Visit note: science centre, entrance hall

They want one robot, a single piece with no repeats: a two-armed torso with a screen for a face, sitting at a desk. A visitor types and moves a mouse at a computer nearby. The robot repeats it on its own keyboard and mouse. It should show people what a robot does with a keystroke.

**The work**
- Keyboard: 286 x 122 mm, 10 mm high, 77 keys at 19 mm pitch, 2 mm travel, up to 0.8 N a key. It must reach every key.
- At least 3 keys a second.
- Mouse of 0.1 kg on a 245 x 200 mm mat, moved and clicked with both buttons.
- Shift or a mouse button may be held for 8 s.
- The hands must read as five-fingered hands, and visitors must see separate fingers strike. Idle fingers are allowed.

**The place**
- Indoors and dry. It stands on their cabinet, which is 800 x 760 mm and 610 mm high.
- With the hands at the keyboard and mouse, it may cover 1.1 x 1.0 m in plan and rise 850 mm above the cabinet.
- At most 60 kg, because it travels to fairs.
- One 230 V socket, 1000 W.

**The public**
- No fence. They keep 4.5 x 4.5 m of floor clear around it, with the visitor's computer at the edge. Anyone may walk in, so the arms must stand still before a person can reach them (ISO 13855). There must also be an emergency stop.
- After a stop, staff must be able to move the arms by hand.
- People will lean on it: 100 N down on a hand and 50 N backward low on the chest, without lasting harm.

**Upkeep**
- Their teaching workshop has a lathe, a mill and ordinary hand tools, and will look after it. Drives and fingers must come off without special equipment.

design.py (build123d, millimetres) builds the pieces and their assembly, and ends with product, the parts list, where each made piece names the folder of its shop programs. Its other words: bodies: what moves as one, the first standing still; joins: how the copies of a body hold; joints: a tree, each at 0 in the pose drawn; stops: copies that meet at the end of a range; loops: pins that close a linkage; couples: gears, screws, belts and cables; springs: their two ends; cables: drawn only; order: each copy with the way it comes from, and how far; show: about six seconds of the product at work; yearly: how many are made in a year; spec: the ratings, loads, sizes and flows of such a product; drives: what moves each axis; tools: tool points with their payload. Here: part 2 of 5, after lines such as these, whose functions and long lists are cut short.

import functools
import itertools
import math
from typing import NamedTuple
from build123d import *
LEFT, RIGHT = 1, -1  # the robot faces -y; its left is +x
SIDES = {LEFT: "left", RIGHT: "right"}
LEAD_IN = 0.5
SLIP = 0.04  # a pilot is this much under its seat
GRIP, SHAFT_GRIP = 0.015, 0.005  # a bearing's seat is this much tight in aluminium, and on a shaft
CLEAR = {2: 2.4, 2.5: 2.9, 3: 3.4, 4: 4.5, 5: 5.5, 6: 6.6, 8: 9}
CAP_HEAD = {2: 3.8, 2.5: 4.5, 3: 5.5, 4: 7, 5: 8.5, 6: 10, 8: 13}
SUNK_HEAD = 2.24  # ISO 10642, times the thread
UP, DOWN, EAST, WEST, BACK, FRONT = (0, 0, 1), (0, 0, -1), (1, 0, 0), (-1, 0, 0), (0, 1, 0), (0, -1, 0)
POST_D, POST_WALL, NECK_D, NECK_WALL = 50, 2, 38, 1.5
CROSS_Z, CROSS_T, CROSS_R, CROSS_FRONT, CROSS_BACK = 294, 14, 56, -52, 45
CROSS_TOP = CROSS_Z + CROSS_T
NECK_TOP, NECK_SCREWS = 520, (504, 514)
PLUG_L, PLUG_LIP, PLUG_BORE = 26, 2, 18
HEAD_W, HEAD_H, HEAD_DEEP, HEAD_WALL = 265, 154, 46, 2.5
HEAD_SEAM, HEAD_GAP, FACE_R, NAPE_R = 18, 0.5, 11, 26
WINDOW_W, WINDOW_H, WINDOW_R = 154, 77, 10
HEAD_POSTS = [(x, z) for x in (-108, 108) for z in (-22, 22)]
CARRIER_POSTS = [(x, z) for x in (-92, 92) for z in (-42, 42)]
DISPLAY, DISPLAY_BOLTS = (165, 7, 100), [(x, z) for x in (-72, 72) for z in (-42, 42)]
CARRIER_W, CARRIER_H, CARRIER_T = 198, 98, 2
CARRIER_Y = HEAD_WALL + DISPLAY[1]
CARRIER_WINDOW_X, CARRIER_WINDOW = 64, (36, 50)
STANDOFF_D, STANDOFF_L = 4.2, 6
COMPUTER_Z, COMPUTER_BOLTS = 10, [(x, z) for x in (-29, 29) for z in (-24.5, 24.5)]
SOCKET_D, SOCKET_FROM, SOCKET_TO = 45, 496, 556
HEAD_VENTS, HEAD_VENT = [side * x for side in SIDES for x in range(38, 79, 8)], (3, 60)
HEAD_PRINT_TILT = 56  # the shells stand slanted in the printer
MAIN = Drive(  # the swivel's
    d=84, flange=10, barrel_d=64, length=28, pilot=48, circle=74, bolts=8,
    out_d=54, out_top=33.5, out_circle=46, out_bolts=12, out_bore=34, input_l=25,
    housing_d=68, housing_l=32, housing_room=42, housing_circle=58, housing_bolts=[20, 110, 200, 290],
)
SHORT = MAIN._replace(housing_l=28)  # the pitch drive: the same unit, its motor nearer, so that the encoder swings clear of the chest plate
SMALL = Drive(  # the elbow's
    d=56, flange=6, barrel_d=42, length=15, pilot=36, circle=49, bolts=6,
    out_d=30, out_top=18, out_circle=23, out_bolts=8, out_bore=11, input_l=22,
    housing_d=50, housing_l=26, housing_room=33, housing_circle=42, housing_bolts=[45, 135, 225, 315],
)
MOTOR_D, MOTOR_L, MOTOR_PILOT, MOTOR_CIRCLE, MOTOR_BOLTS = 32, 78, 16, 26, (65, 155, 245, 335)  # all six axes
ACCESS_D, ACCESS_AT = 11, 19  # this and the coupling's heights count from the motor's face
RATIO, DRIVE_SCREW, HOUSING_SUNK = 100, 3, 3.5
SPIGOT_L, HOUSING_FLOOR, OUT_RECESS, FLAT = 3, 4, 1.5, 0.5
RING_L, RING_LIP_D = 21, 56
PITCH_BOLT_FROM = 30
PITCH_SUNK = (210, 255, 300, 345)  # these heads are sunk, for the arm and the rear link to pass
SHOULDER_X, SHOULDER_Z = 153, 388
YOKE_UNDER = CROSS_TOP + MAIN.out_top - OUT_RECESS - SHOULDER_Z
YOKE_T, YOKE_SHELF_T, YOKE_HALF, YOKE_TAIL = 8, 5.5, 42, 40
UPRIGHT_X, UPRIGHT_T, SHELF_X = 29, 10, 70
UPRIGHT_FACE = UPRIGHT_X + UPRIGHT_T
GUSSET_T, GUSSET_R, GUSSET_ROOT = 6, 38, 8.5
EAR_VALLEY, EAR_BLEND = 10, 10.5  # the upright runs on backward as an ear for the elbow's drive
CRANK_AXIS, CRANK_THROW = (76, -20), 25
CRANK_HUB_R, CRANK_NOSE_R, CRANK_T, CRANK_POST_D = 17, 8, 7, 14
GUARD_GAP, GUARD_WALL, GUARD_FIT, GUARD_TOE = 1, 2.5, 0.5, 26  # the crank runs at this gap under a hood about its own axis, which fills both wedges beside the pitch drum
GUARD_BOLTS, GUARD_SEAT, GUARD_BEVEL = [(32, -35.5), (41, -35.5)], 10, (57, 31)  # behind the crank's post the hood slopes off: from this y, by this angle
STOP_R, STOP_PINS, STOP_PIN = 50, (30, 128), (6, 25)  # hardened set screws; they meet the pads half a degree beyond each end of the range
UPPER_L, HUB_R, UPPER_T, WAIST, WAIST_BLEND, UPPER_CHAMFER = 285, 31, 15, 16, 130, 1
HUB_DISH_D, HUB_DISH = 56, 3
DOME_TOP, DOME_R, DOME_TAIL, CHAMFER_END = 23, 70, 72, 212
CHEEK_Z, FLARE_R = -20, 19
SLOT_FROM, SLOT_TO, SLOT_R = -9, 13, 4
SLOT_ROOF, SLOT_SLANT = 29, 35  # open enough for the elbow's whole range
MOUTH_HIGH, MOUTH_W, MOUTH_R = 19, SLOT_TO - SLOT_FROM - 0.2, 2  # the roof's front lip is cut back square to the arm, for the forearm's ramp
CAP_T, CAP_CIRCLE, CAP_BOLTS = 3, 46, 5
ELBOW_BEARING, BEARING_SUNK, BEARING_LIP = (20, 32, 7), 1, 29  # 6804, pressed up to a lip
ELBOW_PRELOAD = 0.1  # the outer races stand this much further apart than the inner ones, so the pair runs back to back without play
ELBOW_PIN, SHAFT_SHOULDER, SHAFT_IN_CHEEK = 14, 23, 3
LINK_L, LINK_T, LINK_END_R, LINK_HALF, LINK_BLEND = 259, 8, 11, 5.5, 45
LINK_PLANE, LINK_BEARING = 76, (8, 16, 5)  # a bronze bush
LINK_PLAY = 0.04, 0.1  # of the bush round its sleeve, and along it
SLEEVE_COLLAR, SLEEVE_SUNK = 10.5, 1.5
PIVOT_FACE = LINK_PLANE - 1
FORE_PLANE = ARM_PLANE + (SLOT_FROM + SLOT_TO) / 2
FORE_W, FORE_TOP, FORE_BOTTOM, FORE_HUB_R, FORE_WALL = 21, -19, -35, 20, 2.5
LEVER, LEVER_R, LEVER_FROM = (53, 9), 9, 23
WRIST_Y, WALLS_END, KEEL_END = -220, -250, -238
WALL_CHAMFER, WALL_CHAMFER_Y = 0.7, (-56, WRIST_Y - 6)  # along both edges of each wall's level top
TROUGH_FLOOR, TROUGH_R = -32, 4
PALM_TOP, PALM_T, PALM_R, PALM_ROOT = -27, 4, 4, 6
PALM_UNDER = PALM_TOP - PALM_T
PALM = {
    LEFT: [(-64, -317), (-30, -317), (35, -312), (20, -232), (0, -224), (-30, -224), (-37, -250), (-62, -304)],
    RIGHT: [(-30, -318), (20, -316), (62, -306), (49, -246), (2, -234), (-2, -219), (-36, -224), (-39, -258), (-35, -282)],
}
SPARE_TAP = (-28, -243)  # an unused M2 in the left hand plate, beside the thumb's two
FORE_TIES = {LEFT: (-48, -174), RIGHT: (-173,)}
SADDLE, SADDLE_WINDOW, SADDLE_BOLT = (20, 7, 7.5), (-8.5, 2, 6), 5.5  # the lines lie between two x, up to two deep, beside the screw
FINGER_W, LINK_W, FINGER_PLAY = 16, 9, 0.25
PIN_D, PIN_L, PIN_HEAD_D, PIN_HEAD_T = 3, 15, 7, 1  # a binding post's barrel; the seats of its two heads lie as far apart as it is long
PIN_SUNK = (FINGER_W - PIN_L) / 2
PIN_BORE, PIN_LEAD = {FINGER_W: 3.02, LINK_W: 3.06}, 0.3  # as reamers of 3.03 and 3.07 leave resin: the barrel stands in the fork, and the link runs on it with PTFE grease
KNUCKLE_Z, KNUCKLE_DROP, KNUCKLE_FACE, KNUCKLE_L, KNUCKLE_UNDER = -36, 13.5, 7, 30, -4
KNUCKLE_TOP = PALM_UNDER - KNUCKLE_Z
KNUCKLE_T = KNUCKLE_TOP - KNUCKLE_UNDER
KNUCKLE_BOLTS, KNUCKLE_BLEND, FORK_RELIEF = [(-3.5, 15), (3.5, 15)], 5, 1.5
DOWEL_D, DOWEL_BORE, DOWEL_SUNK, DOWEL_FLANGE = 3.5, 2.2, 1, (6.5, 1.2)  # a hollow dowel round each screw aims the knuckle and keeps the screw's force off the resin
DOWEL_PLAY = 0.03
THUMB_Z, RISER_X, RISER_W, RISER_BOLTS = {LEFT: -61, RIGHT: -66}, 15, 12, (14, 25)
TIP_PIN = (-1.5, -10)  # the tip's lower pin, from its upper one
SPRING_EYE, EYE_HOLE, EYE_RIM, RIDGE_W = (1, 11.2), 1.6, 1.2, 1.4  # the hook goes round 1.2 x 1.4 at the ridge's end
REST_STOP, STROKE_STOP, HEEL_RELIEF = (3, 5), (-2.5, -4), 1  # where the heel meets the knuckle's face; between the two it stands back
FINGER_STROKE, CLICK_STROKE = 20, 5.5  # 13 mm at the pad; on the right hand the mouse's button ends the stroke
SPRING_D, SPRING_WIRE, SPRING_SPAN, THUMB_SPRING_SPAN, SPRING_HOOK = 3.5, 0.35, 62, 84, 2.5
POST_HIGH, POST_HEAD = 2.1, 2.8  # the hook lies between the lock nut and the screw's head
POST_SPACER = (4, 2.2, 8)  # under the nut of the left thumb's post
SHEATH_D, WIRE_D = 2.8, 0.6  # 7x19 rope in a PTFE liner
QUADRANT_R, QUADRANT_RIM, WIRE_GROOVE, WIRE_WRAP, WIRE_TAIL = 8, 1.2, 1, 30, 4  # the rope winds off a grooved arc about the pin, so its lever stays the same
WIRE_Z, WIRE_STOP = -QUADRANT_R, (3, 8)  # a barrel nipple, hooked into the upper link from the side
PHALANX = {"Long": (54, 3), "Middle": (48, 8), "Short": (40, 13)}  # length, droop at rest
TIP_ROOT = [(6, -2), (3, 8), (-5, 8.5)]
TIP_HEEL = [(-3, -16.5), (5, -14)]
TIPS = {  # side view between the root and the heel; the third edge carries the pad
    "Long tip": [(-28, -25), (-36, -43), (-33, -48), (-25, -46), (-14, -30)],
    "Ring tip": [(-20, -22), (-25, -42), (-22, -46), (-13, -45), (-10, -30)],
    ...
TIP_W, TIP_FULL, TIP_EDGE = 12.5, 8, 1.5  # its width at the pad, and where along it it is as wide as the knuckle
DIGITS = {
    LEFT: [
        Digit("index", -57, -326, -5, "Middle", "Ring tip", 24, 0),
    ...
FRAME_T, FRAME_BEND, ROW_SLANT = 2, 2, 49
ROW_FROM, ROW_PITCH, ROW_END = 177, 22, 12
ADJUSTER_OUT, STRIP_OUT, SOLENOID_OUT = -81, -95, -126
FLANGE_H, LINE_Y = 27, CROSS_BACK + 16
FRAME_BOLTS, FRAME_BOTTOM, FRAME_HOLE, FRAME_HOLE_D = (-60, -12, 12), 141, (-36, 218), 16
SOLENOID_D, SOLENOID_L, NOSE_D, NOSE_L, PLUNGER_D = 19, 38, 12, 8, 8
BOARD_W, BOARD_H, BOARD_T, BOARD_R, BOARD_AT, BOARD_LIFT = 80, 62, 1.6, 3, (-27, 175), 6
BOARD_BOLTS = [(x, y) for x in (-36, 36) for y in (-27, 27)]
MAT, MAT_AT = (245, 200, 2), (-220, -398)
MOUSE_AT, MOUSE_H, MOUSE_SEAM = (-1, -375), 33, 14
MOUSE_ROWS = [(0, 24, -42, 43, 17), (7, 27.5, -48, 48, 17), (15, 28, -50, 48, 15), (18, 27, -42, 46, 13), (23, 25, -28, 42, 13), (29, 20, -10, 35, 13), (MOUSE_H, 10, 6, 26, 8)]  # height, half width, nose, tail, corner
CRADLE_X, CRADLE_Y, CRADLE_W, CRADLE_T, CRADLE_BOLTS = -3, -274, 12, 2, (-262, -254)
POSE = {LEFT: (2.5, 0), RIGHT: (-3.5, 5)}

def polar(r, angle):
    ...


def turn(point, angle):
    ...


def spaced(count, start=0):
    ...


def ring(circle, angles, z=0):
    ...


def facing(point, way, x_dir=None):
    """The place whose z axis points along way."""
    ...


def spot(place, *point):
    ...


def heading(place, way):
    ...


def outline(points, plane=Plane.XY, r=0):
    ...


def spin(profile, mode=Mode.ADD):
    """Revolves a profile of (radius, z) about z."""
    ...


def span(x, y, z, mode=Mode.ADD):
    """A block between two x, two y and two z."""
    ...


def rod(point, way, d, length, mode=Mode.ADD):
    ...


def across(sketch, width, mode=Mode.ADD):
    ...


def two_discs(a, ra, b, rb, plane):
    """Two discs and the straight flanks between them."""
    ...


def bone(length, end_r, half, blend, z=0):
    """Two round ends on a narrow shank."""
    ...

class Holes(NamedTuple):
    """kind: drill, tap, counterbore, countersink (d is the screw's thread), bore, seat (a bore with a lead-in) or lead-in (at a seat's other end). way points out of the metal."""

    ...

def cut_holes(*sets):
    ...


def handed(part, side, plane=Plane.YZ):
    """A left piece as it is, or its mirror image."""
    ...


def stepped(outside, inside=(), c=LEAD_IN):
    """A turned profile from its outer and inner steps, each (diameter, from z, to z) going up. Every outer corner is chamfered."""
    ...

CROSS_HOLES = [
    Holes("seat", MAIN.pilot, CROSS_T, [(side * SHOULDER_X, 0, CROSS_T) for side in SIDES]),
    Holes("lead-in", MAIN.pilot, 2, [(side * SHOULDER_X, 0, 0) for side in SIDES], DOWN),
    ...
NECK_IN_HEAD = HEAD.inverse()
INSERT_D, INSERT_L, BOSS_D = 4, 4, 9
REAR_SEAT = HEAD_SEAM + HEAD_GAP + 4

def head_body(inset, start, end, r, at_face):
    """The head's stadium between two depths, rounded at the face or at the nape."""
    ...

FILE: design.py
def neck_round(d, start, end, r=0):
    with BuildPart() as part:
        rod((0, 0, start), UP, d, end - start)
        if r:
            fillet(part.edges().sort_by(Axis.Z)[-1], r)
    return NECK_IN_HEAD * part.part


def slanted(part):
    with BuildPart() as printed:
        add(part, rotation=(0, HEAD_PRINT_TILT, 0))
    return printed.part


def make_head_front():
    with BuildPart() as shell:
        add(head_body(0, 0, HEAD_SEAM, FACE_R, True))
        add(head_body(HEAD_WALL, HEAD_WALL, HEAD_SEAM + 1, FACE_R, True), mode=Mode.SUBTRACT)
        with BuildSketch(Plane.XZ):
            RectangleRounded(WINDOW_W, WINDOW_H, WINDOW_R)
        extrude(amount=-HEAD_WALL, mode=Mode.SUBTRACT)
        for posts, top in ((HEAD_POSTS, HEAD_SEAM + HEAD_GAP), (CARRIER_POSTS, CARRIER_Y)):
            for x, z in posts:
                rod((x, 1, z), BACK, BOSS_D, top - 1)
            cut_holes(Holes("drill", INSERT_D, 6.5, [(x, top, z) for x, z in posts], BACK, False))
        add(neck_round(NECK_D + 1, SOCKET_FROM - 15, SOCKET_FROM + 15), mode=Mode.SUBTRACT)
    return slanted(shell.part)


def make_head_back():
    start = HEAD_SEAM + HEAD_GAP
    lip = HEAD_WALL + 0.3
    with BuildPart() as bosses:
        for x, z in HEAD_POSTS:
            rod((x, start, z), BACK, BOSS_D + 1, HEAD_DEEP)
        add(head_body(1, start - 1, HEAD_DEEP - 1, NAPE_R, False), mode=Mode.INTERSECT)
    with BuildPart() as tongue:
        add(head_body(lip, HEAD_SEAM - 3, start + 3, 0, False))
        add(head_body(1, start + 0.5, start + 3, 0, False))
        add(head_body(lip + 1.5, HEAD_SEAM - 4, start + 4, 0, False), mode=Mode.SUBTRACT)
    with BuildPart() as shell:
        add(head_body(0, start, HEAD_DEEP, NAPE_R, False))
        add(neck_round(SOCKET_D, SOCKET_FROM, SOCKET_TO, 18))
        span((-40, 40), (0, start), (-100, 0), Mode.SUBTRACT)
        add(head_body(HEAD_WALL, start - 1, HEAD_DEEP - HEAD_WALL, NAPE_R, False), mode=Mode.SUBTRACT)
        add(tongue.part)
        add(neck_round(SOCKET_D - 1, SOCKET_FROM + 1, NECK_TOP + PLUG_LIP + 2) & head_body(1, start + 1, 100, 0, False))
        add(neck_round(NECK_D + 0.3, SOCKET_FROM - 15, NECK_TOP + PLUG_LIP), mode=Mode.SUBTRACT)
        add(neck_round(NECK_D - 8, NECK_TOP, SOCKET_TO - 7, 11), mode=Mode.SUBTRACT)
        add(bosses.part)
        cut_holes(Holes("counterbore", 6.2, HEAD_DEEP - REAR_SEAT, [(x, HEAD_DEEP, z) for x, z in HEAD_POSTS], BACK), Holes("drill", CLEAR[3], 5, [(x, REAR_SEAT, z) for x, z in HEAD_POSTS], BACK))
        with BuildSketch(Plane.XZ.offset(-HEAD_DEEP)):
            with Locations(*[(x, 0) for x in HEAD_VENTS]):
                SlotOverall(HEAD_VENT[1], HEAD_VENT[0], rotation=90)
        extrude(amount=HEAD_WALL + 1, mode=Mode.SUBTRACT)
        screws = [spot(NECK_IN_HEAD, 0, SOCKET_D / 2 + 1, z) for z in NECK_SCREWS]
        cut_holes(Holes("counterbore", 8, 1.5, screws, heading(NECK_IN_HEAD, BACK)), Holes("drill", CLEAR[4], 7, screws, heading(NECK_IN_HEAD, BACK)))
    return slanted(shell.part)


COMPUTER_POINTS = [(x, z + COMPUTER_Z) for x, z in COMPUTER_BOLTS]
CARRIER_HOLES = Holes("drill", STANDOFF_D, CARRIER_T, [(*p, CARRIER_T) for p in COMPUTER_POINTS])


def make_screen_carrier():
    with BuildPart() as carrier:
        with BuildSketch():
            RectangleRounded(CARRIER_W, CARRIER_H, 6)
            with Locations((CARRIER_WINDOW_X, 0), (-CARRIER_WINDOW_X, 0)):
                RectangleRounded(*CARRIER_WINDOW, 5, mode=Mode.SUBTRACT)
            with Locations(*CARRIER_POSTS, *DISPLAY_BOLTS):
                Circle(CLEAR[3] / 2, mode=Mode.SUBTRACT)
        extrude(amount=CARRIER_T)
        cut_holes(CARRIER_HOLES)
    return carrier.part


# ---------------------------------------------------------------- solenoid frame: x across, y up, z toward the front
def row_point(side, along, out):
    x, z = turn((along, -out), ROW_SLANT)
    return side * x, z


def row_ends(side):
    slots = [d.slot for d in DIGITS[side] if d.slot >= 0]
    return ROW_FROM + ROW_PITCH * min(slots) - ROW_END, ROW_FROM + ROW_PITCH * max(slots) + ROW_END


FRAME_SETBACK = FRAME_T + FRAME_BEND
FRAME_BOLT_POINTS = [(p[0], CROSS_Z + CROSS_T / 2) for p in CROSS_HOLES[-1].points]
BOARD_POSTS = [(BOARD_AT[0] + x, BOARD_AT[1] + y) for x, y in BOARD_BOLTS]


def frame_web():
    """The flat middle of the frame, up to where its four flanges begin to bend."""
    edge = ADJUSTER_OUT - FRAME_SETBACK
    (a, b), (c, d) = row_ends(LEFT), row_ends(RIGHT)
    corners = [(21, FRAME_BOTTOM), row_point(LEFT, a - 12, edge), row_point(LEFT, b + 10, edge), (88, CROSS_TOP), (-70, CROSS_TOP), row_point(RIGHT, d + 10, edge), row_point(RIGHT, c - 14, edge), (-69, FRAME_BOTTOM)]
    with BuildSketch() as web:
        add(outline(corners, r=5))
        for side in SIDES:
            start, end = row_ends(side)
            root = SOLENOID_OUT - FRAME_BEND
            add(outline([row_point(side, *p) for p in ((start - 2, root), (end + 2, root), (end + 2, STRIP_OUT), (start - 2, STRIP_OUT))]), mode=Mode.SUBTRACT)
        with Locations(*FRAME_BOLT_POINTS):
            Circle(CLEAR[4] / 2, mode=Mode.SUBTRACT)
        with Locations(*BOARD_POSTS):
            Circle(CLEAR[3] / 2, mode=Mode.SUBTRACT)
        with Locations(FRAME_HOLE):
            Circle(FRAME_HOLE_D / 2, mode=Mode.SUBTRACT)
    return web.sketch


FLANGES = ((ADJUSTER_OUT, CLEAR[5]), (SOLENOID_OUT + FRAME_T, NOSE_D + 0.3))  # where the outer face lies, and its holes


def make_solenoid_frame():
    with BuildPart() as frame:
        extrude(frame_web(), FRAME_T, dir=DOWN)
        for side in SIDES:
            start, end = row_ends(side)
            along, out = (Vector(*row_point(side, *p)) for p in ((1, 0), (0, 1)))
            for face, hole in FLANGES:
                section = Plane(along * (start + end) / 2 + out * face, x_dir=out, z_dir=out.cross(Vector(DOWN)))
                with BuildSketch(section):
                    with Locations((-FRAME_SETBACK, FRAME_SETBACK)):
                        Circle(FRAME_SETBACK)
                        Circle(FRAME_BEND, mode=Mode.SUBTRACT)
                        Rectangle(FRAME_SETBACK, FRAME_SETBACK, align=(Align.MIN, Align.MAX), mode=Mode.INTERSECT)
                    with Locations((0, FRAME_SETBACK)):
                        Rectangle(FRAME_T, FLANGE_H - FRAME_SETBACK, align=(Align.MAX, Align.MIN))
                extrude(amount=(end - start) / 2, both=True)
                points = [(*row_point(side, ROW_FROM + ROW_PITCH * d.slot, face), CROSS_BACK - LINE_Y) for d in DIGITS[side] if d.slot >= 0]
                cut_holes(Holes("drill", hole, FRAME_T, points, tuple(out)))
    return frame.part


def make_finger_board():
    with BuildPart() as board:
        with BuildSketch():
            RectangleRounded(BOARD_W, BOARD_H, BOARD_R)
            with Locations(*BOARD_BOLTS):
                Circle(1.6, mode=Mode.SUBTRACT)
        extrude(amount=BOARD_T)
    return board.part


# ---------------------------------------------------------------- drives: z points from the motor to the output
def housing_profile(drive):
    """z = 0 is the face that lies on the wall."""
    floor = HOUSING_FLOOR - drive.housing_l
    return stepped([(drive.housing_d, -drive.housing_l, 0), (drive.pilot - SLIP, 0, SPIGOT_L)], [(MOTOR_PILOT + 0.02, -drive.housing_l, floor), (drive.housing_room, floor, SPIGOT_L)])


def housing_holes(drive):
    bolts = ring(drive.housing_circle, drive.housing_bolts, -drive.housing_l)
    access = (drive.housing_d / 2, 0, ACCESS_AT - drive.housing_l)
    return [
        Holes("drill", CLEAR[DRIVE_SCREW], drive.housing_l, bolts, DOWN),
        Holes("drill", CLEAR[DRIVE_SCREW], HOUSING_FLOOR, ring(MOTOR_CIRCLE, MOTOR_BOLTS, -drive.housing_l), DOWN),
        Holes("counterbore", CAP_HEAD[DRIVE_SCREW] + 0.5, HOUSING_SUNK, bolts, DOWN, False),
        Holes("drill", ACCESS_D, (drive.housing_d - drive.housing_room) / 2 + 2, [access], EAST),
    ]


def make_housing(drive):
    with BuildPart() as housing:
        spin(housing_profile(drive))
        cut_holes(*housing_holes(drive))
    return housing.part


def make_motor_housing():
    return make_housing(MAIN)


def make_pitch_motor_housing():
    return make_housing(SHORT)


def make_elbow_motor_housing():
    return make_housing(SMALL)


RING_PROFILE = stepped([(MAIN.d, 0, RING_L)], [(MAIN.barrel_d + SLIP, 0, MAIN.length - MAIN.flange + 0.2), (RING_LIP_D, MAIN.length - MAIN.flange + 0.2, RING_L)])
SWIVEL_RING_HOLES = [Holes("tap", 3, 9, ring(MAIN.circle, spaced(MAIN.bolts)), DOWN, False)]
PITCH_RING_CLOCK = sum(PITCH_SUNK) / len(PITCH_SUNK)
PITCH_RING_HOLES = [
    Holes("drill", CLEAR[3], RING_L, ring(MAIN.circle, spaced(MAIN.bolts, PITCH_BOLT_FROM - PITCH_RING_CLOCK), RING_L)),
    Holes("counterbore", 6, 4, ring(MAIN.circle, [a - PITCH_RING_CLOCK for a in PITCH_SUNK], RING_L), UP, False),
]


def make_ring(holes):
    with BuildPart() as drum:
        spin(RING_PROFILE)
        cut_holes(*holes)
    return drum.part


def make_swivel_ring():
    return make_ring(SWIVEL_RING_HOLES)


def make_pitch_ring():
    return make_ring(PITCH_RING_HOLES)


# ---------------------------------------------------------------- yoke, crank and rear link
def on_wall(x, centre, circle, angles):
    """Points round a level axis; the angle counts from the back, upward."""
    return [(x, centre[0] + y, centre[1] + z) for y, z, _ in ring(circle, angles)]


def wall_place(side, x, centre, clock):
    """A drive's place on a wall of the yoke: z outward, x turned up from the back by clock."""
    return facing((side * x, *centre), (side, 0, 0), (0, *polar(1, clock)))


PITCH_HOUSING_CLOCK, ELBOW_HOUSING_CLOCK = 90, 90  # the access holes look up
YOKE_TOP = YOKE_UNDER + YOKE_T
YOKE_BOLTS = spaced(MAIN.out_bolts // 2)


def yoke_holes(side):
    housing = lambda drive, centre, clock: [spot(wall_place(side, UPRIGHT_FACE, centre, clock), *p) for p in ring(drive.housing_circle, drive.housing_bolts)]
    left = [
        Holes("seat", MAIN.out_d + SLIP, OUT_RECESS, [(0, 0, YOKE_UNDER)], DOWN, False),
        Holes("drill", CLEAR[3], YOKE_T - OUT_RECESS, ring(MAIN.out_circle, YOKE_BOLTS, YOKE_UNDER + OUT_RECESS), DOWN),
        Holes("tap", STOP_PIN[0], YOKE_SHELF_T, ring(2 * STOP_R, STOP_PINS[:1], YOKE_UNDER), DOWN),
        Holes("tap", STOP_PIN[0], YOKE_T, ring(2 * STOP_R, STOP_PINS[1:], YOKE_UNDER), DOWN),
        Holes("seat", MAIN.pilot, UPRIGHT_T, [(UPRIGHT_FACE, 0, 0)], EAST),
        Holes("lead-in", MAIN.pilot, 2, [(UPRIGHT_X, 0, 0)], WEST),
        Holes("tap", 3, UPRIGHT_T + 2, on_wall(UPRIGHT_FACE, (0, 0), MAIN.circle, spaced(MAIN.bolts, PITCH_BOLT_FROM)), EAST),
        Holes("seat", SMALL.pilot, UPRIGHT_T, [(UPRIGHT_FACE, *CRANK_AXIS)], EAST),
        Holes("lead-in", SMALL.pilot, 2, [(UPRIGHT_X, *CRANK_AXIS)], WEST),
        Holes("tap", 3, UPRIGHT_T, on_wall(UPRIGHT_FACE, CRANK_AXIS, SMALL.circle, spaced(SMALL.bolts, ELBOW_HOUSING_CLOCK)), EAST),
        Holes("tap", 3, UPRIGHT_T - 3, [(UPRIGHT_FACE, *p) for p in GUARD_BOLTS], EAST, False),
    ]
    housings = housing(MAIN, (0, 0), PITCH_HOUSING_CLOCK) + housing(SMALL, CRANK_AXIS, ELBOW_HOUSING_CLOCK)
    return [h if side == LEFT else h.mirrored(0) for h in left] + [Holes("tap", 3, UPRIGHT_T, housings, (side, 0, 0))]


def third_corner(a, from_a, b, from_b):
    """The point at two distances from a and b, on the left of the way from a to b."""
    way = Vector(b) - Vector(a)
    opening = math.acos((from_a**2 + way.length**2 - from_b**2) / (2 * from_a * way.length))
    return tuple(Vector(a) + Vector(polar(from_a, math.degrees(math.atan2(way.Y, way.X) + opening))))[:2]


def yoke_wall():
    """The upright and its ear, round about their reducers, with a valley between them."""
    rounds = (((0, 0), YOKE_HALF), (CRANK_AXIS, SMALL.d / 2))
    valley = third_corner((0, 0), YOKE_HALF + EAR_VALLEY, CRANK_AXIS, SMALL.d / 2 + EAR_VALLEY)
    with BuildSketch(Plane.YZ.offset(UPRIGHT_X)) as wall:
        add(outline([(0, YOKE_UNDER), (CRANK_AXIS[0], YOKE_UNDER), CRANK_AXIS, valley, (0, 0)]))
        with Locations(valley):
            Circle(EAR_VALLEY, mode=Mode.SUBTRACT)
        for centre, r in rounds:
            with Locations(centre):
                Circle(r)
                Rectangle(2 * r, centre[1] - YOKE_UNDER, align=(Align.CENTER, Align.MAX))
    return wall.sketch


@functools.cache
def yoke_body():
    back, blend = CRANK_AXIS[0] + SMALL.d / 2, (UPRIGHT_X - EAR_BLEND, YOKE_HALF + EAR_BLEND)
    plan = [(SHELF_X, -YOKE_HALF), (SHELF_X, YOKE_HALF), (UPRIGHT_FACE, YOKE_HALF), (UPRIGHT_FACE, back), (UPRIGHT_X, back), (UPRIGHT_X, YOKE_HALF + 4), (-YOKE_TAIL, YOKE_HALF + 4), (-YOKE_TAIL, -YOKE_HALF)]
    with BuildPart() as gussets:
        with BuildSketch(Plane.XZ.offset(YOKE_HALF)):
            with Locations((UPRIGHT_X, YOKE_TOP)):
                Rectangle(GUSSET_R, GUSSET_R, align=(Align.MAX, Align.MIN))
            with Locations((UPRIGHT_X - GUSSET_R, YOKE_TOP + GUSSET_R)):
                Circle(GUSSET_R, mode=Mode.SUBTRACT)
        extrude(amount=YOKE_HALF + blend[1], dir=BACK)
        rod((*blend, YOKE_TOP), UP, 2 * EAR_BLEND, GUSSET_R, Mode.SUBTRACT)
        span((-YOKE_TAIL, blend[0]), (YOKE_HALF, blend[1]), (YOKE_TOP, 0), Mode.SUBTRACT)
        with BuildSketch(Plane.YZ):
            with Locations((0, YOKE_TOP)):
                RectangleRounded(2 * (YOKE_HALF - GUSSET_T), 100, GUSSET_ROOT, align=(Align.CENTER, Align.MIN))
        extrude(amount=50, both=True, mode=Mode.SUBTRACT)
    with BuildPart() as yoke:
        with BuildSketch(Plane.XY.offset(YOKE_UNDER)) as base:
            add(outline(plan))
            for corner, r in ((0, 28), (1, 4), (2, 8.5), (5, 8.5), (6, 8), (7, 30)):
                fillet(base.vertices().sort_by_distance(Vector(plan[corner]))[0], r)
            Circle(MAIN.out_bore / 2, mode=Mode.SUBTRACT)
        extrude(amount=YOKE_T)
        span((UPRIGHT_FACE, SHELF_X), (-YOKE_HALF, back), (YOKE_UNDER + YOKE_SHELF_T, YOKE_TOP), Mode.SUBTRACT)
        extrude(yoke_wall(), UPRIGHT_T, dir=EAST)
        add(gussets.part)
    return yoke.part


def make_yoke(side):
    with BuildPart() as yoke:
        add(handed(yoke_body(), side))
        cut_holes(*yoke_holes(side))
    return yoke.part


def make_yoke_left():
    return make_yoke(LEFT)


def make_yoke_right():
    return make_yoke(RIGHT)


CRANK_PLANE = UPRIGHT_FACE + SMALL.out_top - OUT_RECESS
CRANK_H = PIVOT_FACE - CRANK_PLANE
CRANK_HOLES = [
    Holes("seat", SMALL.out_d + SLIP, OUT_RECESS, [(0, 0, 0)], DOWN, False),
    Holes("drill", CLEAR[DRIVE_SCREW], CRANK_T - OUT_RECESS, ring(SMALL.out_circle, spaced(SMALL.out_bolts), OUT_RECESS), DOWN),
    Holes("counterbore", SLEEVE_COLLAR + 0.1, SLEEVE_SUNK, [(CRANK_THROW, 0, CRANK_H)], UP, False),
    Holes("tap", 6, CRANK_H - SLEEVE_SUNK, [(CRANK_THROW, 0, CRANK_H - SLEEVE_SUNK)]),
]


def make_crank():
    with BuildPart() as crank:
        extrude(two_discs((0, 0), CRANK_HUB_R, (CRANK_THROW, 0), CRANK_NOSE_R, Plane.XY), CRANK_T, dir=UP)
        rod((CRANK_THROW, 0, 0), UP, CRANK_POST_D, CRANK_H)
        cut_holes(*CRANK_HOLES)
    return crank.part


GUARD_FACE = UPRIGHT_FACE + MAIN.flange + RING_L  # flush with the pitch ring
GUARD_HOLES = [
    Holes("drill", CLEAR[3], GUARD_SEAT, [(UPRIGHT_FACE + GUARD_SEAT, *p) for p in GUARD_BOLTS], EAST),
    Holes("counterbore", CAP_HEAD[3] + 0.7, GUARD_FACE - UPRIGHT_FACE - GUARD_SEAT, [(GUARD_FACE, *p) for p in GUARD_BOLTS], EAST, False),
]


def make_crank_guard(side):
    """In the yoke's coordinates. Its floor lies under the crank and its hood round it, so no gap closes as the crank turns."""
    (y, z), room, (bevel_y, bevel) = CRANK_AXIS, CRANK_THROW + CRANK_NOSE_R + GUARD_GAP, GUARD_BEVEL
    r, shelf, over_screws = room + GUARD_WALL, YOKE_UNDER + YOKE_SHELF_T + GUARD_FIT, UPRIGHT_FACE + SMALL.flange + DRIVE_SCREW + GUARD_FIT
    with BuildPart() as guard:
        rod((over_screws, y, z), EAST, 2 * r, GUARD_FACE - over_screws)
        span((UPRIGHT_FACE, GUARD_FACE), (y, y + r), (z - r, z + r), Mode.SUBTRACT)
        span((UPRIGHT_FACE, GUARD_FACE), (GUARD_TOE, y), (shelf, z + r))
        for centre, d, start, end in (
            ((0, 0), MAIN.d + 2 * GUARD_FIT, UPRIGHT_FACE, GUARD_FACE),
            (CRANK_AXIS, SMALL.d + 2 * GUARD_FIT, UPRIGHT_FACE, over_screws),
            (CRANK_AXIS, SMALL.barrel_d + 2 * GUARD_FIT, over_screws, GUARD_FACE),
            (CRANK_AXIS, 2 * room, CRANK_PLANE - GUARD_GAP, GUARD_FACE),
        ):
            rod((start, *centre), EAST, d, end - start, Mode.SUBTRACT)
        split(bisect_by=Plane((GUARD_FACE, bevel_y, 0), z_dir=(*polar(1, bevel), 0)), keep=Keep.BOTTOM)
        cut_holes(*GUARD_HOLES)
    return handed(guard.part, side)


def make_crank_guard_left():
    return make_crank_guard(LEFT)


def make_crank_guard_right():
    return make_crank_guard(RIGHT)


LINK_HOLES = [
    Holes("drill", LINK_BEARING[1] - 3, LINK_T, [(x, 0, LINK_T) for x in (0, LINK_L)]),
    Holes("seat", LINK_BEARING[1] - GRIP, LINK_BEARING[2], [(x, 0, LINK_T) for x in (0, LINK_L)], UP, False),
]


def make_rear_link():
    with BuildPart() as link:
        extrude(bone(LINK_L, LINK_END_R, LINK_HALF, LINK_BLEND), LINK_T, dir=UP)
        chamfer(link.edges().group_by(Axis.Z)[-1], LEAD_IN)
        cut_holes(*LINK_HOLES)
    return link.part


SLEEVE_SEAT = LINK_PLANE + LINK_T - LINK_BEARING[2] - PIVOT_FACE + SLEEVE_SUNK
SLEEVE_L = SLEEVE_SEAT + LINK_BEARING[2] + LINK_PLAY[1]
SLEEVE_PROFILE = stepped([(SLEEVE_COLLAR, 0, SLEEVE_SEAT), (LINK_BEARING[0] - LINK_PLAY[0], SLEEVE_SEAT, SLEEVE_L)], [(6.1, 0, SLEEVE_L)], 0.1)


def make_link_sleeve():
    with BuildPart() as sleeve:
        spin(SLEEVE_PROFILE)
    return sleeve.part


# ---------------------------------------------------------------- upper arm and elbow
HUB_SEAT = UPPER_T - HUB_DISH - 3.2
CAP_ANGLES = spaced(CAP_BOLTS, 0)
ELBOW_SCREW_Z = DOME_TOP - 0.4
UPPER_HOLES = [
    Holes("seat", MAIN.out_d + SLIP, OUT_RECESS, [(0, 0, 0)], DOWN, False),
    Holes("seat", SHAFT_SHOULDER, SLOT_FROM - CHEEK_Z + 2, [(UPPER_L, 0, CHEEK_Z)], DOWN, False),
    Holes("bore", ELBOW_PIN, SHAFT_IN_CHEEK + 1, [(UPPER_L, 0, SLOT_TO - 1)], DOWN, False),
    Holes("tap", 3, 6, [(UPPER_L + x, y, CHEEK_Z) for x, y, _ in ring(CAP_CIRCLE, CAP_ANGLES)], DOWN, False),
    Holes("drill", CLEAR[3], UPPER_T - HUB_DISH, ring(MAIN.out_circle, spaced(MAIN.out_bolts), UPPER_T - HUB_DISH)),
    Holes("counterbore", 6, UPPER_T - HUB_DISH - HUB_SEAT, ring(MAIN.out_circle, spaced(MAIN.out_bolts), UPPER_T - HUB_DISH), UP, False),
    Holes("counterbore", 6 * SUNK_HEAD + 0.06, 0.4, [(UPPER_L, 0, DOME_TOP)], UP, False),
    Holes("countersink", 6, 8, [(UPPER_L, 0, ELBOW_SCREW_Z)]),
]


def slot_plane():
    """The roof of the elbow's slot. Its x runs along the slot, its z points out through the arm's end."""
    return Plane((UPPER_L, 0, (SLOT_FROM + SLOT_TO) / 2), x_dir=(-math.sin(math.radians(SLOT_SLANT)), math.cos(math.radians(SLOT_SLANT)), 0), z_dir=(*polar(1, SLOT_SLANT), 0)).offset(-SLOT_ROOF)


def dome_profile():
    with BuildSketch(Plane.XZ) as profile:
        with BuildLine():
            crown, low = Vector(UPPER_L, DOME_TOP), DOME_TOP - DOME_R
            nose = TangentArc(crown, (UPPER_L + DOME_R * 0.6, low + DOME_R * 0.8), tangent=(1, 0))
            tail = TangentArc(crown, (UPPER_L - DOME_TAIL * 1.25, DOME_TOP - (DOME_TOP - UPPER_T) * 1.6), tangent=(-1, 0))
            Polyline(nose @ 1, ((nose @ 1).X, low), ((tail @ 1).X, low), tail @ 1)
        make_face()
    return profile.sketch


@functools.cache
def upper_arm_body():
    plan = lambda z: bone(UPPER_L, HUB_R, WAIST, WAIST_BLEND, z)
    with BuildPart() as dome:
        revolve(dome_profile(), Axis((UPPER_L, 0, DOME_TOP - DOME_R), EAST))
        extrude(plan(0), DOME_TOP + 1, dir=UP, mode=Mode.INTERSECT)
    with BuildPart() as cheek:
        with BuildSketch(Plane.XZ):
            with BuildLine():
                Polyline((HUB_R + FLARE_R, 0), (0, 0), (0, CHEEK_Z), (HUB_R + 0.2, CHEEK_Z), (HUB_R + 0.2, 0.2 - FLARE_R))
                RadiusArc((HUB_R + 0.2, 0.2 - FLARE_R), (HUB_R + FLARE_R, 0), FLARE_R - 0.2)
            make_face()
        revolve(axis=Axis.Z)
        extrude(Pos(-UPPER_L, 0, 0) * plan(0), -CHEEK_Z, dir=DOWN, mode=Mode.INTERSECT)
    with BuildPart() as arm:
        extrude(plan(0), UPPER_T, dir=UP)
        chamfer(arm.edges().group_by(Axis.Z)[-1], UPPER_CHAMFER)
        add(extrude(plan(0), UPPER_T, dir=UP, mode=Mode.PRIVATE).split(Plane.YZ.offset(CHAMFER_END)))
        with Locations(*[(CHAMFER_END, way * (WAIST + 1), UPPER_T - UPPER_CHAMFER - 1) for way in (1, -1)]):
            Cone(0, 3, 3, align=(Align.CENTER, Align.CENTER, Align.MIN), mode=Mode.SUBTRACT)  # the chamfer runs out before the dome
        add(dome.part)
        with Locations((UPPER_L, 0, 0)):
            add(cheek.part)
        rod((0, 0, 0), UP, MAIN.out_bore, UPPER_T, Mode.SUBTRACT)
        rod((0, 0, UPPER_T), DOWN, HUB_DISH_D, HUB_DISH, Mode.SUBTRACT)
        cut_holes(*UPPER_HOLES)
        roof = slot_plane()
        with BuildSketch(Plane(roof.origin, x_dir=roof.z_dir, z_dir=roof.x_dir)):
            RectangleRounded(100, SLOT_TO - SLOT_FROM, SLOT_R, align=(Align.MIN, Align.CENTER))
        extrude(amount=70, both=True, mode=Mode.SUBTRACT)
        with BuildSketch(Plane.XZ), Locations((UPPER_L - MOUTH_HIGH, (SLOT_FROM + SLOT_TO) / 2)):
            RectangleRounded(MOUTH_HIGH, MOUTH_W, MOUTH_R, align=(Align.MIN, Align.CENTER))
        extrude(amount=HUB_R + 1, mode=Mode.SUBTRACT)
    return arm.part


def make_upper_arm_left():
    return handed(upper_arm_body(), LEFT)


def make_upper_arm_right():
    return handed(upper_arm_body(), RIGHT, Plane.XZ)


FORE_SIDE = (SLOT_TO - SLOT_FROM - FORE_W) / 2
SHAFT_STEP = SLOT_FROM + FORE_SIDE + BEARING_SUNK - CHEEK_Z
SHAFT_L = SLOT_TO + SHAFT_IN_CHEEK - 0.3 - CHEEK_Z
SHAFT_PROFILE = stepped([(2 * HUB_R, -CAP_T, 0), (SHAFT_SHOULDER - SLIP, 0, SHAFT_STEP), (ELBOW_PIN - SLIP, SHAFT_STEP, SHAFT_L)])
SHAFT_HOLES = [Holes("tap", 6, 13, [(0, 0, SHAFT_L)], UP, False), Holes("countersink", 3, CAP_T, ring(CAP_CIRCLE, CAP_ANGLES, -CAP_T), DOWN)]


def make_elbow_shaft():
    with BuildPart() as shaft:
        spin(SHAFT_PROFILE)
        cut_holes(*SHAFT_HOLES)
    return shaft.part


RACE_GAP = FORE_W - 2 * (BEARING_SUNK + ELBOW_BEARING[2])
DISTANCE_D = SHAFT_SHOULDER + 0.8
DISTANCE_PROFILE = stepped([(DISTANCE_D, 0, RACE_GAP)], [(ELBOW_BEARING[0] + 0.1, 0, RACE_GAP)])
LOCATING_D = ELBOW_BEARING[1] - 0.06  # between the outer races; a set screw holds it in the forearm, and its bore keeps the distance ring near the axis until the sleeve is in
LOCATING_L = RACE_GAP + ELBOW_PRELOAD
LOCATING_PROFILE = stepped([(LOCATING_D, 0, LOCATING_L)], [(DISTANCE_D + 0.6, 0, LOCATING_L)], 0.3)
# The sleeve is pressed through both inner races, so the forearm goes into the fork as one; the fork springs by the few hundredths that the stack is off.
COLLAR_T, ELBOW_SLEEVE_L = FORE_SIDE + BEARING_SUNK, FORE_W - 2 * BEARING_SUNK - 0.3
ELBOW_SLEEVE_PROFILE = stepped([(ELBOW_BEARING[0] + SHAFT_GRIP, -ELBOW_SLEEVE_L, 0), (SHAFT_SHOULDER, 0, COLLAR_T)], [(ELBOW_PIN, -ELBOW_SLEEVE_L, COLLAR_T)])


def make_locating_ring():
    with BuildPart() as locator:
        spin(LOCATING_PROFILE)
    return locator.part


def make_distance_ring():
    with BuildPart() as spacer:
        spin(DISTANCE_PROFILE)
    return spacer.part


def make_elbow_sleeve():
    with BuildPart() as sleeve:
        spin(ELBOW_SLEEVE_PROFILE)
    return sleeve.part

# ---------------------------------------------------------------- forearm with its hand plate
def knuckle_place(side, digit):
    return Pos(side * digit.x, digit.y, THUMB_Z[side] if digit.name == "thumb" else KNUCKLE_Z) * Rot(0, 0, side * digit.yaw)


def knuckle_bolts(side, digit):
    """In the knuckle's own coordinates, at the heads' seat."""
    if digit.name == "thumb":
        return [(side * RISER_X, y, PALM_UNDER - THUMB_Z[side] - KNUCKLE_T) for y in RISER_BOLTS]
    return [(x, y, KNUCKLE_UNDER) for x, y in KNUCKLE_BOLTS]


def long_spring(side, digit):
    return side == LEFT and digit.name == "thumb"


def spring_ends(side, digit):
    """The eye on the finger, and the post that the other hook sits on. The left thumb's post stands out of the forearm's inner wall."""
    eye = Vector(spot(knuckle_place(side, digit), 0, *SPRING_EYE))
    high = FORE_TOP - 5 if long_spring(side, digit) else PALM_UNDER - POST_HIGH if digit.name == "thumb" else PALM_TOP + POST_HIGH
    reach = math.sqrt((THUMB_SPRING_SPAN if long_spring(side, digit) else SPRING_SPAN) ** 2 - (high - eye.Z) ** 2)
    if long_spring(side, digit):
        x = -FORE_W / 2 - POST_SPACER[2] - POST_HIGH
        return eye, Vector(x, eye.Y + math.sqrt(reach**2 - (x - eye.X) ** 2), high)
    y, x = polar(reach, digit.spring_way)
    return eye, Vector(eye.X + side * x, eye.Y + y, high)


def forearm_holes(side):
    half, lever = FORE_W / 2, PIVOT_FACE - FORE_PLANE
    dowels = [spot(knuckle_place(side, d), *p)[:2] for d in DIGITS[side] for p in knuckle_bolts(side, d)]
    under = dowels + [tuple(spring_ends(side, d)[1])[:2] for d in DIGITS[side] if not long_spring(side, d)]
    under += [SPARE_TAP] if side == LEFT else [(side * CRADLE_X, y) for y in CRADLE_BOLTS]
    holes = [
        Holes("tap", 2, PALM_T, [(x, y, PALM_TOP) for x, y in under]),
        Holes("counterbore", DOWEL_D, DOWEL_SUNK, [(x, y, PALM_UNDER) for x, y in dowels], DOWN, False),
        *[Holes("tap", 2, TROUGH_FLOOR - FORE_BOTTOM + 1, [(SADDLE_BOLT, y, FORE_BOTTOM)], DOWN, through=y < TROUGH_LINE[1][0]) for y in FORE_TIES[side]],
        Holes("counterbore", SLEEVE_COLLAR + 0.1, SLEEVE_SUNK, [(side * lever, *LEVER)], (side, 0, 0), False),
        Holes("tap", 6, half + lever - SLEEVE_SUNK, [(side * (lever - SLEEVE_SUNK), *LEVER)], (side, 0, 0)),
        Holes("seat", ELBOW_BEARING[1] - GRIP, FORE_W - BEARING_SUNK, [(side * half, 0, 0)], (side, 0, 0), False),
        Holes("bore", BEARING_LIP, BEARING_SUNK, [(side * (BEARING_SUNK - half), 0, 0)], (side, 0, 0)),
        Holes("tap", 3, FORE_HUB_R - ELBOW_BEARING[1] / 2 + 0.2, [(0, 0, FORE_HUB_R)]),
    ]
    return holes + [Holes("tap", 2, FORE_WALL, [(-half, *tuple(spring_ends(side, d)[1])[1:])], WEST) for d in DIGITS[side] if long_spring(side, d)]


def forearm_profile():
    ramp = FORE_HUB_R * math.sqrt(2)
    shoulder = polar(FORE_HUB_R, 135)
    with BuildSketch(Plane.YZ) as profile:
        corners = [(0, 0), shoulder, (FORE_TOP - ramp, FORE_TOP), (WRIST_Y, FORE_TOP), (WALLS_END, PALM_TOP), (WALLS_END, PALM_UNDER), (KEEL_END, PALM_UNDER), (KEEL_END + 12, FORE_BOTTOM), (-22, FORE_BOTTOM), polar(FORE_HUB_R, -55)]
        add(outline(corners))
        for corner, r in ((2, 12), (3, 30), (6, 12), (7, 12), (8, 25)):
            fillet(profile.vertices().sort_by_distance(Vector(corners[corner]))[0], r)
        add(two_discs((0, 0), FORE_HUB_R, LEVER, LEVER_R, Plane.XY))
    return profile.sketch


TROUGH_LINE = [(-30, 0), (-52, TROUGH_FLOOR), (-196, TROUGH_FLOOR), (-222, PALM_TOP), (WALLS_END - 8, PALM_TOP)]
TROUGH_BLEND = 20


def trough_profile():
    with BuildSketch(Plane.YZ) as profile:
        add(outline([(TROUGH_LINE[0][0], 20), *TROUGH_LINE, (TROUGH_LINE[-1][0], 20)]))
        fillet(profile.vertices().filter_by(lambda v: WALLS_END < v.X < -40), TROUGH_BLEND)
    return profile.sketch


def trough():
    with BuildPart() as cutter:
        across(trough_profile(), FORE_W - 2 * FORE_WALL)
        fillet([e for e in cutter.edges() if abs(e.center().X) > 1 and e.center().Z < -5 and e.center().Y > WALLS_END - 7], TROUGH_R)
    return cutter.part


WALL_EDGES = [way * x for way in (-1, 1) for x in (FORE_W / 2 + 1, FORE_W / 2 - FORE_WALL - 1)]  # the chamfer's root, 1 beside each edge
WALL_ROOT = FORE_TOP - WALL_CHAMFER - 1


def make_forearm(side):
    half = FORE_W / 2
    with BuildPart() as forearm:
        across(forearm_profile(), FORE_W)
        with BuildSketch(Plane.XY.offset(PALM_UNDER)) as palm:
            add(outline([(side * x, y) for x, y in PALM[side]][::side], r=PALM_R))
            with Locations((0, WRIST_Y)):
                Rectangle(FORE_W, 50)
            fillet(palm.vertices().filter_by(lambda v: abs(abs(v.X) - half) < 0.01 and WALLS_END < v.Y < WRIST_Y + 10), PALM_ROOT)
        extrude(palm.sketch, PALM_T, dir=UP)
        add(trough(), mode=Mode.SUBTRACT)
        start, end = WALL_CHAMFER_Y
        for x in WALL_EDGES:
            extrude(outline([(x, WALL_ROOT), (x + 2, WALL_ROOT + 2), (x - 2, WALL_ROOT + 2)], Plane.XZ.offset(-start)), start - end, dir=FRONT, mode=Mode.SUBTRACT)
            with Locations((x, start, WALL_ROOT)):
                Cone(0, 2, 2, align=(Align.CENTER, Align.CENTER, Align.MIN), rotation=(0, 0, -90), mode=Mode.SUBTRACT)
        span((side * (PIVOT_FACE - FORE_PLANE), side * half), (LEVER_FROM, 70), (-30, 30), Mode.SUBTRACT)
        cut_holes(*forearm_holes(side))
    return forearm.part


def make_forearm_left():
    return make_forearm(LEFT)


def make_forearm_right():
    return make_forearm(RIGHT)


def elbow_at(side):
    return turn((0, -UPPER_L), POSE[side][1])


MOUSE_Z = MAT[2] + 0.3 - SHOULDER_Z - elbow_at(RIGHT)[1]
CRADLE_Z = MOUSE_Z + MOUSE_H
CRADLE_PAD = (RIGHT * MOUSE_AT[0], MOUSE_AT[1] + sum(MOUSE_ROWS[-1][2:4]) / 2)


def cradle_tongue():
    """The strip's lower leg, from its bend to the pad that is taped on the mouse."""
    x, start = RIGHT * CRADLE_X, CRADLE_Y - CRADLE_T - FRAME_BEND
    with BuildSketch() as tongue:
        add(outline([(x + CRADLE_W / 2, start), (x - CRADLE_W / 2, start), (x - CRADLE_W / 2, start - 14), (CRADLE_PAD[0] - CRADLE_W / 2, CRADLE_PAD[1] + 20), (CRADLE_PAD[0] - CRADLE_W / 2, CRADLE_PAD[1]),
                     (CRADLE_PAD[0] + CRADLE_W / 2, CRADLE_PAD[1]), (CRADLE_PAD[0] + CRADLE_W / 2, CRADLE_PAD[1] + 20), (x + CRADLE_W / 2, start - 14)]))
        with Locations(CRADLE_PAD):
            Circle(CRADLE_W / 2)
    return tongue.sketch


def make_mouse_cradle():
    x, setback = RIGHT * CRADLE_X, CRADLE_T + FRAME_BEND
    front, back, end = CRADLE_Y - CRADLE_T, CRADLE_Y, CRADLE_BOLTS[1] + 5
    corners = [(end, PALM_UNDER), (front, PALM_UNDER), (front, CRADLE_Z + CRADLE_T), (front - 3, CRADLE_Z + CRADLE_T), (front - 3, CRADLE_Z), (back, CRADLE_Z), (back, PALM_UNDER - CRADLE_T), (end, PALM_UNDER - CRADLE_T)]
    with BuildPart() as cradle:
        with BuildSketch(Plane.YZ.offset(x)) as section:
            add(outline(corners))
            for corner, r in ((1, setback), (2, FRAME_BEND), (5, setback), (6, FRAME_BEND)):
                fillet(section.vertices().sort_by_distance(Vector(corners[corner]))[0], r)
        extrude(amount=CRADLE_W / 2, both=True)
        extrude(Pos(0, 0, CRADLE_Z) * cradle_tongue(), CRADLE_T, dir=UP)
        cut_holes(Holes("drill", CLEAR[2], CRADLE_T, [(x, y, PALM_UNDER) for y in CRADLE_BOLTS]))
    return cradle.part


# ---------------------------------------------------------------- fingers
def middle_joint(phalanx):
    length, droop = PHALANX[phalanx]
    return polar(length, 180 + droop)


def lower_joint(phalanx):
    return tuple(a + b for a, b in zip(middle_joint(phalanx), TIP_PIN))


KNUCKLE_PINS, TIP_PINS = [(0, 0), (0, -KNUCKLE_DROP)], [(0, 0), TIP_PIN]
FORK_W = LINK_W + 2 * FINGER_PLAY


def pin_holes(points, wide):
    return Holes("drill", PIN_BORE[wide], wide, [(wide / 2, *p) for p in points], EAST)


def cut_eyes(points, wide, *walls):
    """The pins' holes through walls that lie between two x, with a lead-in at both ends."""
    r = PIN_BORE[wide] / 2
    cut_holes(pin_holes(points, wide))
    for wall in walls:
        with Locations(*[facing((x, *p), way) for x, way in zip(wall, (WEST, EAST)) for p in points]):
            Cone(r, r + PIN_LEAD, PIN_LEAD, align=(Align.CENTER, Align.CENTER, Align.MAX), mode=Mode.SUBTRACT)


def fork_holes(points):
    """Through both cheeks of a fork, with a seat for each head."""
    seats = Holes("counterbore", PIN_HEAD_D + 0.3, PIN_SUNK + 1, [(FINGER_W / 2 + 1, *p) for p in points], EAST)
    cut_holes(seats, seats.mirrored(0))
    cut_eyes(points, FINGER_W, (-PIN_L / 2, -FORK_W / 2), (FORK_W / 2, PIN_L / 2))


def knuckle_body():
    half, foot = FINGER_W / 2, 5.5
    with BuildPart() as knuckle:
        with BuildSketch(Plane.YZ) as profile:
            add(two_discs((0, 3), KNUCKLE_FACE, KNUCKLE_PINS[1], foot, Plane.XY))
            with Locations((0, KNUCKLE_UNDER)):
                Rectangle(KNUCKLE_L, KNUCKLE_T, align=Align.MIN)
            fillet(profile.vertices().sort_by_distance((foot, KNUCKLE_UNDER, 0))[0], KNUCKLE_BLEND)
        extrude(amount=half, both=True)
        chamfer(knuckle.edges().filter_by(lambda e: abs(e.center().X) > half - 0.1), 0.8)
        span((-FORK_W / 2, FORK_W / 2), (-10, KNUCKLE_FACE), (-20, 12), Mode.SUBTRACT)
        span((-FORK_W / 2, FORK_W / 2), (0, KNUCKLE_FACE + KNUCKLE_BLEND), (-20, KNUCKLE_UNDER), Mode.SUBTRACT)
        for way in (1, -1):
            rod((way * (FORK_W - FORK_RELIEF) / 2, KNUCKLE_FACE, KNUCKLE_TOP), DOWN, FORK_RELIEF, KNUCKLE_T, Mode.SUBTRACT)
        with BuildSketch(Plane.XZ.offset(-KNUCKLE_L)):  # the lug that stops the sheath
            with Locations((0, WIRE_Z + 2.5)):
                SlotCenterToCenter(5, 7, rotation=90)
        extrude(amount=11)
        cut_holes(Holes("drill", SHEATH_D + 0.3, 7, [(0, KNUCKLE_L, WIRE_Z)], BACK), Holes("drill", 1.5, 11, [(0, KNUCKLE_L, WIRE_Z)], BACK))
        fork_holes(KNUCKLE_PINS)
    return knuckle.part


def dowel_holes(side, digit):
    return Holes("drill", DOWEL_D, KNUCKLE_T, [(x, y, z + KNUCKLE_T) for x, y, z in knuckle_bolts(side, digit)])


def make_knuckle():
    with BuildPart() as knuckle:
        add(knuckle_body())
        cut_holes(dowel_holes(LEFT, DIGITS[LEFT][0]))
    return knuckle.part


def make_thumb_knuckle(side):
    thumb = DIGITS[side][-1]
    with BuildPart() as knuckle:
        add(knuckle_body())
        with BuildSketch(Plane.XY.offset(KNUCKLE_UNDER)):
            with Locations((side * RISER_X, sum(RISER_BOLTS) / 2)):
                RectangleRounded(RISER_W, RISER_BOLTS[1] - RISER_BOLTS[0] + 12, 3)
        extrude(amount=PALM_UNDER - THUMB_Z[side] - KNUCKLE_UNDER)
        span((0, side * RISER_X), (RISER_BOLTS[0] - 2, RISER_BOLTS[1] + 2), (KNUCKLE_UNDER, KNUCKLE_TOP))
        cut_holes(dowel_holes(side, thumb), Holes("counterbore", DOWEL_FLANGE[0] + 0.5, 40, knuckle_bolts(side, thumb)))
    return knuckle.part


def make_thumb_knuckle_left():
    return make_thumb_knuckle(LEFT)


def make_thumb_knuckle_right():
    return make_thumb_knuckle(RIGHT)


DOWEL_L = KNUCKLE_T + DOWEL_SUNK
DOWEL_PROFILE = stepped([(DOWEL_FLANGE[0], -DOWEL_FLANGE[1], 0), (DOWEL_D - DOWEL_PLAY, 0, DOWEL_L)], [(DOWEL_BORE, -DOWEL_FLANGE[1], DOWEL_L)], 0.2)


def make_knuckle_dowel():
    with BuildPart() as dowel:
        spin(DOWEL_PROFILE)
    return dowel.part


NIPPLE_AT = turn((-WIRE_TAIL, WIRE_Z), -WIRE_WRAP)
LINK_HIGH, LINK_CROWN = 4, (-3, 6.5)  # the upper link's half height at the middle joint, and its back over the knuckle pin


def link_ends(phalanx, upper):
    return [KNUCKLE_PINS[0], middle_joint(phalanx)] if upper else [KNUCKLE_PINS[1], lower_joint(phalanx)]


def link_ridge(phalanx):
    """The gable on an upper link's back, which rises to the spring's eye."""
    (y, z), eye = middle_joint(phalanx), (SPRING_EYE[0] - EYE_HOLE / 2, SPRING_EYE[1])
    start, r = Vector(0, y, z + LINK_HIGH), EYE_HOLE / 2 + EYE_RIM
    back = Vector(0, *LINK_CROWN) - start
    with BuildPart() as ridge:
        with BuildSketch(Plane.YZ):
            add(outline([(y + 2, z + LINK_HIGH - 0.5), (eye[0], 2), (REST_STOP[1], REST_STOP[0]), (eye[0] + r, eye[1]), (eye[0], eye[1] + r)]))
            with Locations(eye):
                Circle(r)
        extrude(amount=LINK_W / 2, both=True)
        gable = [(LINK_W / 2, -6), (LINK_W / 2, 0), (RIDGE_W / 2, 6), (RIDGE_W / 2, 9)]
        across(outline(gable + [(-x, h) for x, h in gable[::-1]], Plane(start, x_dir=EAST, z_dir=-back)), 150, Mode.INTERSECT)
        flank = Holes("counterbore", 2 * SPRING_D, (LINK_W - RIDGE_W) / 2, [(LINK_W / 2, *eye)], EAST)
        cut_holes(flank, flank.mirrored(0), Holes("drill", EYE_HOLE, LINK_W, [(LINK_W / 2, *eye)], EAST))
    return ridge.part


def make_upper_link(phalanx):
    """Its heel meets the knuckle at rest above the pin, and at full stroke below it."""
    end, rim = middle_joint(phalanx), QUADRANT_R + QUADRANT_RIM
    stops = [*[(KNUCKLE_FACE, z) for z in REST_STOP[::-1]], (KNUCKLE_FACE - HEEL_RELIEF, -1), *[turn((KNUCKLE_FACE, z), -FINGER_STROKE) for z in STROKE_STOP]]
    chin = (NIPPLE_AT[0] - 2.5, NIPPLE_AT[1] - 3)
    with BuildPart() as link:
        with BuildSketch(Plane.YZ):
            with BuildLine():
                arc = CenterArc((0, 0), rim, 290, -40)
                Polyline(arc @ 1, chin, (-16, -5.5), (end[0], end[1] - LINK_HIGH), (end[0], end[1] + LINK_HIGH), LINK_CROWN, *stops, arc @ 0)
            make_face()
            with Locations(end):
                Circle(LINK_HIGH + 0.2)
        extrude(amount=LINK_W / 2, both=True)
        add(link_ridge(phalanx))
        root = QUADRANT_R - WIRE_D / 2
        with BuildSketch(Plane.YZ):  # the rope's groove
            add(outline([(0, 0), turn((0, -root), -WIRE_WRAP), turn((-WIRE_TAIL, -root), -WIRE_WRAP), (NIPPLE_AT[0] - WIRE_GROOVE / 2, NIPPLE_AT[1]), (NIPPLE_AT[0] - WIRE_GROOVE / 2, -12), (12, -12)]))
            Circle(root, mode=Mode.SUBTRACT)
        extrude(amount=WIRE_GROOVE / 2, both=True, mode=Mode.SUBTRACT)
        span((0, LINK_W), (NIPPLE_AT[0] - WIRE_GROOVE / 2, NIPPLE_AT[0] + WIRE_GROOVE / 2), (-12, NIPPLE_AT[1]), Mode.SUBTRACT)
        cut_eyes(link_ends(phalanx, True), LINK_W, (-LINK_W / 2, LINK_W / 2))
        cut_holes(Holes("drill", WIRE_STOP[0] + 0.1, LINK_W, [(LINK_W / 2, *NIPPLE_AT)], EAST))
    return link.part


def make_lower_link(phalanx):
    ends = link_ends(phalanx, False)
    with BuildPart() as link:
        across(two_discs(ends[0], 3.5, ends[1], 3.5, Plane.YZ), LINK_W)
        chamfer(link.edges().filter_by(lambda e: abs(e.center().X) > 1), 0.6)
        cut_eyes(ends, LINK_W, (-LINK_W / 2, LINK_W / 2))
    return link.part


def make_long_upper_link():
    return make_upper_link("Long")


def make_middle_upper_link():
    return make_upper_link("Middle")


def make_short_upper_link():
    return make_upper_link("Short")


def make_long_lower_link():
    return make_lower_link("Long")


def make_middle_lower_link():
    return make_lower_link("Middle")


def make_short_lower_link():
    return make_lower_link("Short")


def make_tip(kind):
    """Its origin is the middle joint's upper pin."""
    with BuildPart() as tip:
        across(outline(TIP_ROOT + TIPS[kind] + TIP_HEEL, Plane.YZ, 3), FINGER_W + 4)
        pad = Vector(0, *TIPS[kind][2])
        half = [(FINGER_W / 2 + (TIP_W - FINGER_W) / 2 * (y - TIP_FULL) / (pad.length - TIP_FULL), y) for y in (-20, pad.length + 10)]
        across(outline(half + [(-x, y) for x, y in half[::-1]], Plane((0, 0, 0), x_dir=EAST, z_dir=Vector(EAST).cross(pad))), 120, Mode.INTERSECT)
        chamfer([edge for face in tip.faces() if abs(face.normal_at().X) > 0.9 for edge in face.edges()], TIP_EDGE)
        across(outline([(10, 16), (-1, 5.2), (-5, 4.8), (-7, -12), (-3, -22), (10, -22)], Plane.YZ), FORK_W, Mode.SUBTRACT)
        fork_holes(TIP_PINS)
    return tip.part


def make_long_tip():
    return make_tip("Long tip")


def make_ring_tip():
    return make_tip("Ring tip")


def make_little_tip():
    return make_tip("Little tip")


def make_mouse_tip():
    return make_tip("Mouse tip")


def make_thumb_tip():
    return make_tip("Thumb tip")


def make_space_tip():
    return make_tip("Space tip")


def make_spring(reach):
    with BuildPart() as spring:
        r, length = SPRING_D / 2, reach - 2 * SPRING_HOOK
        spin([(r - SPRING_WIRE, 0), (r, 0), (r, length), (r - SPRING_WIRE, length)])
    return spring.part


def make_finger_spring():
    return make_spring(SPRING_SPAN)


def make_thumb_spring():
    return make_spring(THUMB_SPRING_SPAN)


# ---------------------------------------------------------------- bought: fasteners and bearings
HEX_KEY = {2: 1.5, 2.5: 2, 3: 2.5, 4: 3, 5: 4, 6: 5, 8: 6}
NUTS = {2: (4, 1.6), 3: (5.5, 2.4), 4: (7, 3.2), 5: (8, 2.5), 6: (10, 3.2), 12: (18, 6), 22: (27, 5)}  # across flats, height


def hexagon(flats, start, end, mode=Mode.ADD):
    with BuildSketch(Plane.XY.offset(start)) as section:
        RegularPolygon(flats / 2, 6, major_radius=False)
    extrude(section.sketch, end - start, dir=UP, mode=mode)


def make_screw(kind, d, length):
    r, tip = d / 2, min(0.12 * d, 0.6)
    shank = [(0, -length), (r - tip, -length), (r, tip - length)]
    with BuildPart() as screw:
        if kind == "Screw":  # ISO 4762
            spin(shank + [(r, 0), (CAP_HEAD[d] / 2, 0), (CAP_HEAD[d] / 2, 0.9 * d), (0.45 * CAP_HEAD[d], d), (0, d)])
            hexagon(HEX_KEY[d], 0.45 * d, d, Mode.SUBTRACT)
        elif kind == "Button screw":  # ISO 7380
            spin(shank + [(r, 0), (0.9 * d, 0), (0.9 * d, 0.12 * d), (0.72 * d, 0.38 * d), (0.4 * d, 0.55 * d), (0, 0.55 * d)])
            hexagon(0.63 * d, 0.15 * d, d, Mode.SUBTRACT)
        elif kind == "Flush screw":  # ISO 10642
            spin(shank + [(r, r - SUNK_HEAD * r), (SUNK_HEAD * r, 0), (0, 0)])
            hexagon(2 * d / 3, -0.44 * d, 0, Mode.SUBTRACT)
        else:  # ISO 4026
            spin(shank + [(r, 0), (0, 0)])
            hexagon(r, -0.4 * min(length, 1.3 * d), 0, Mode.SUBTRACT)
    return screw.part
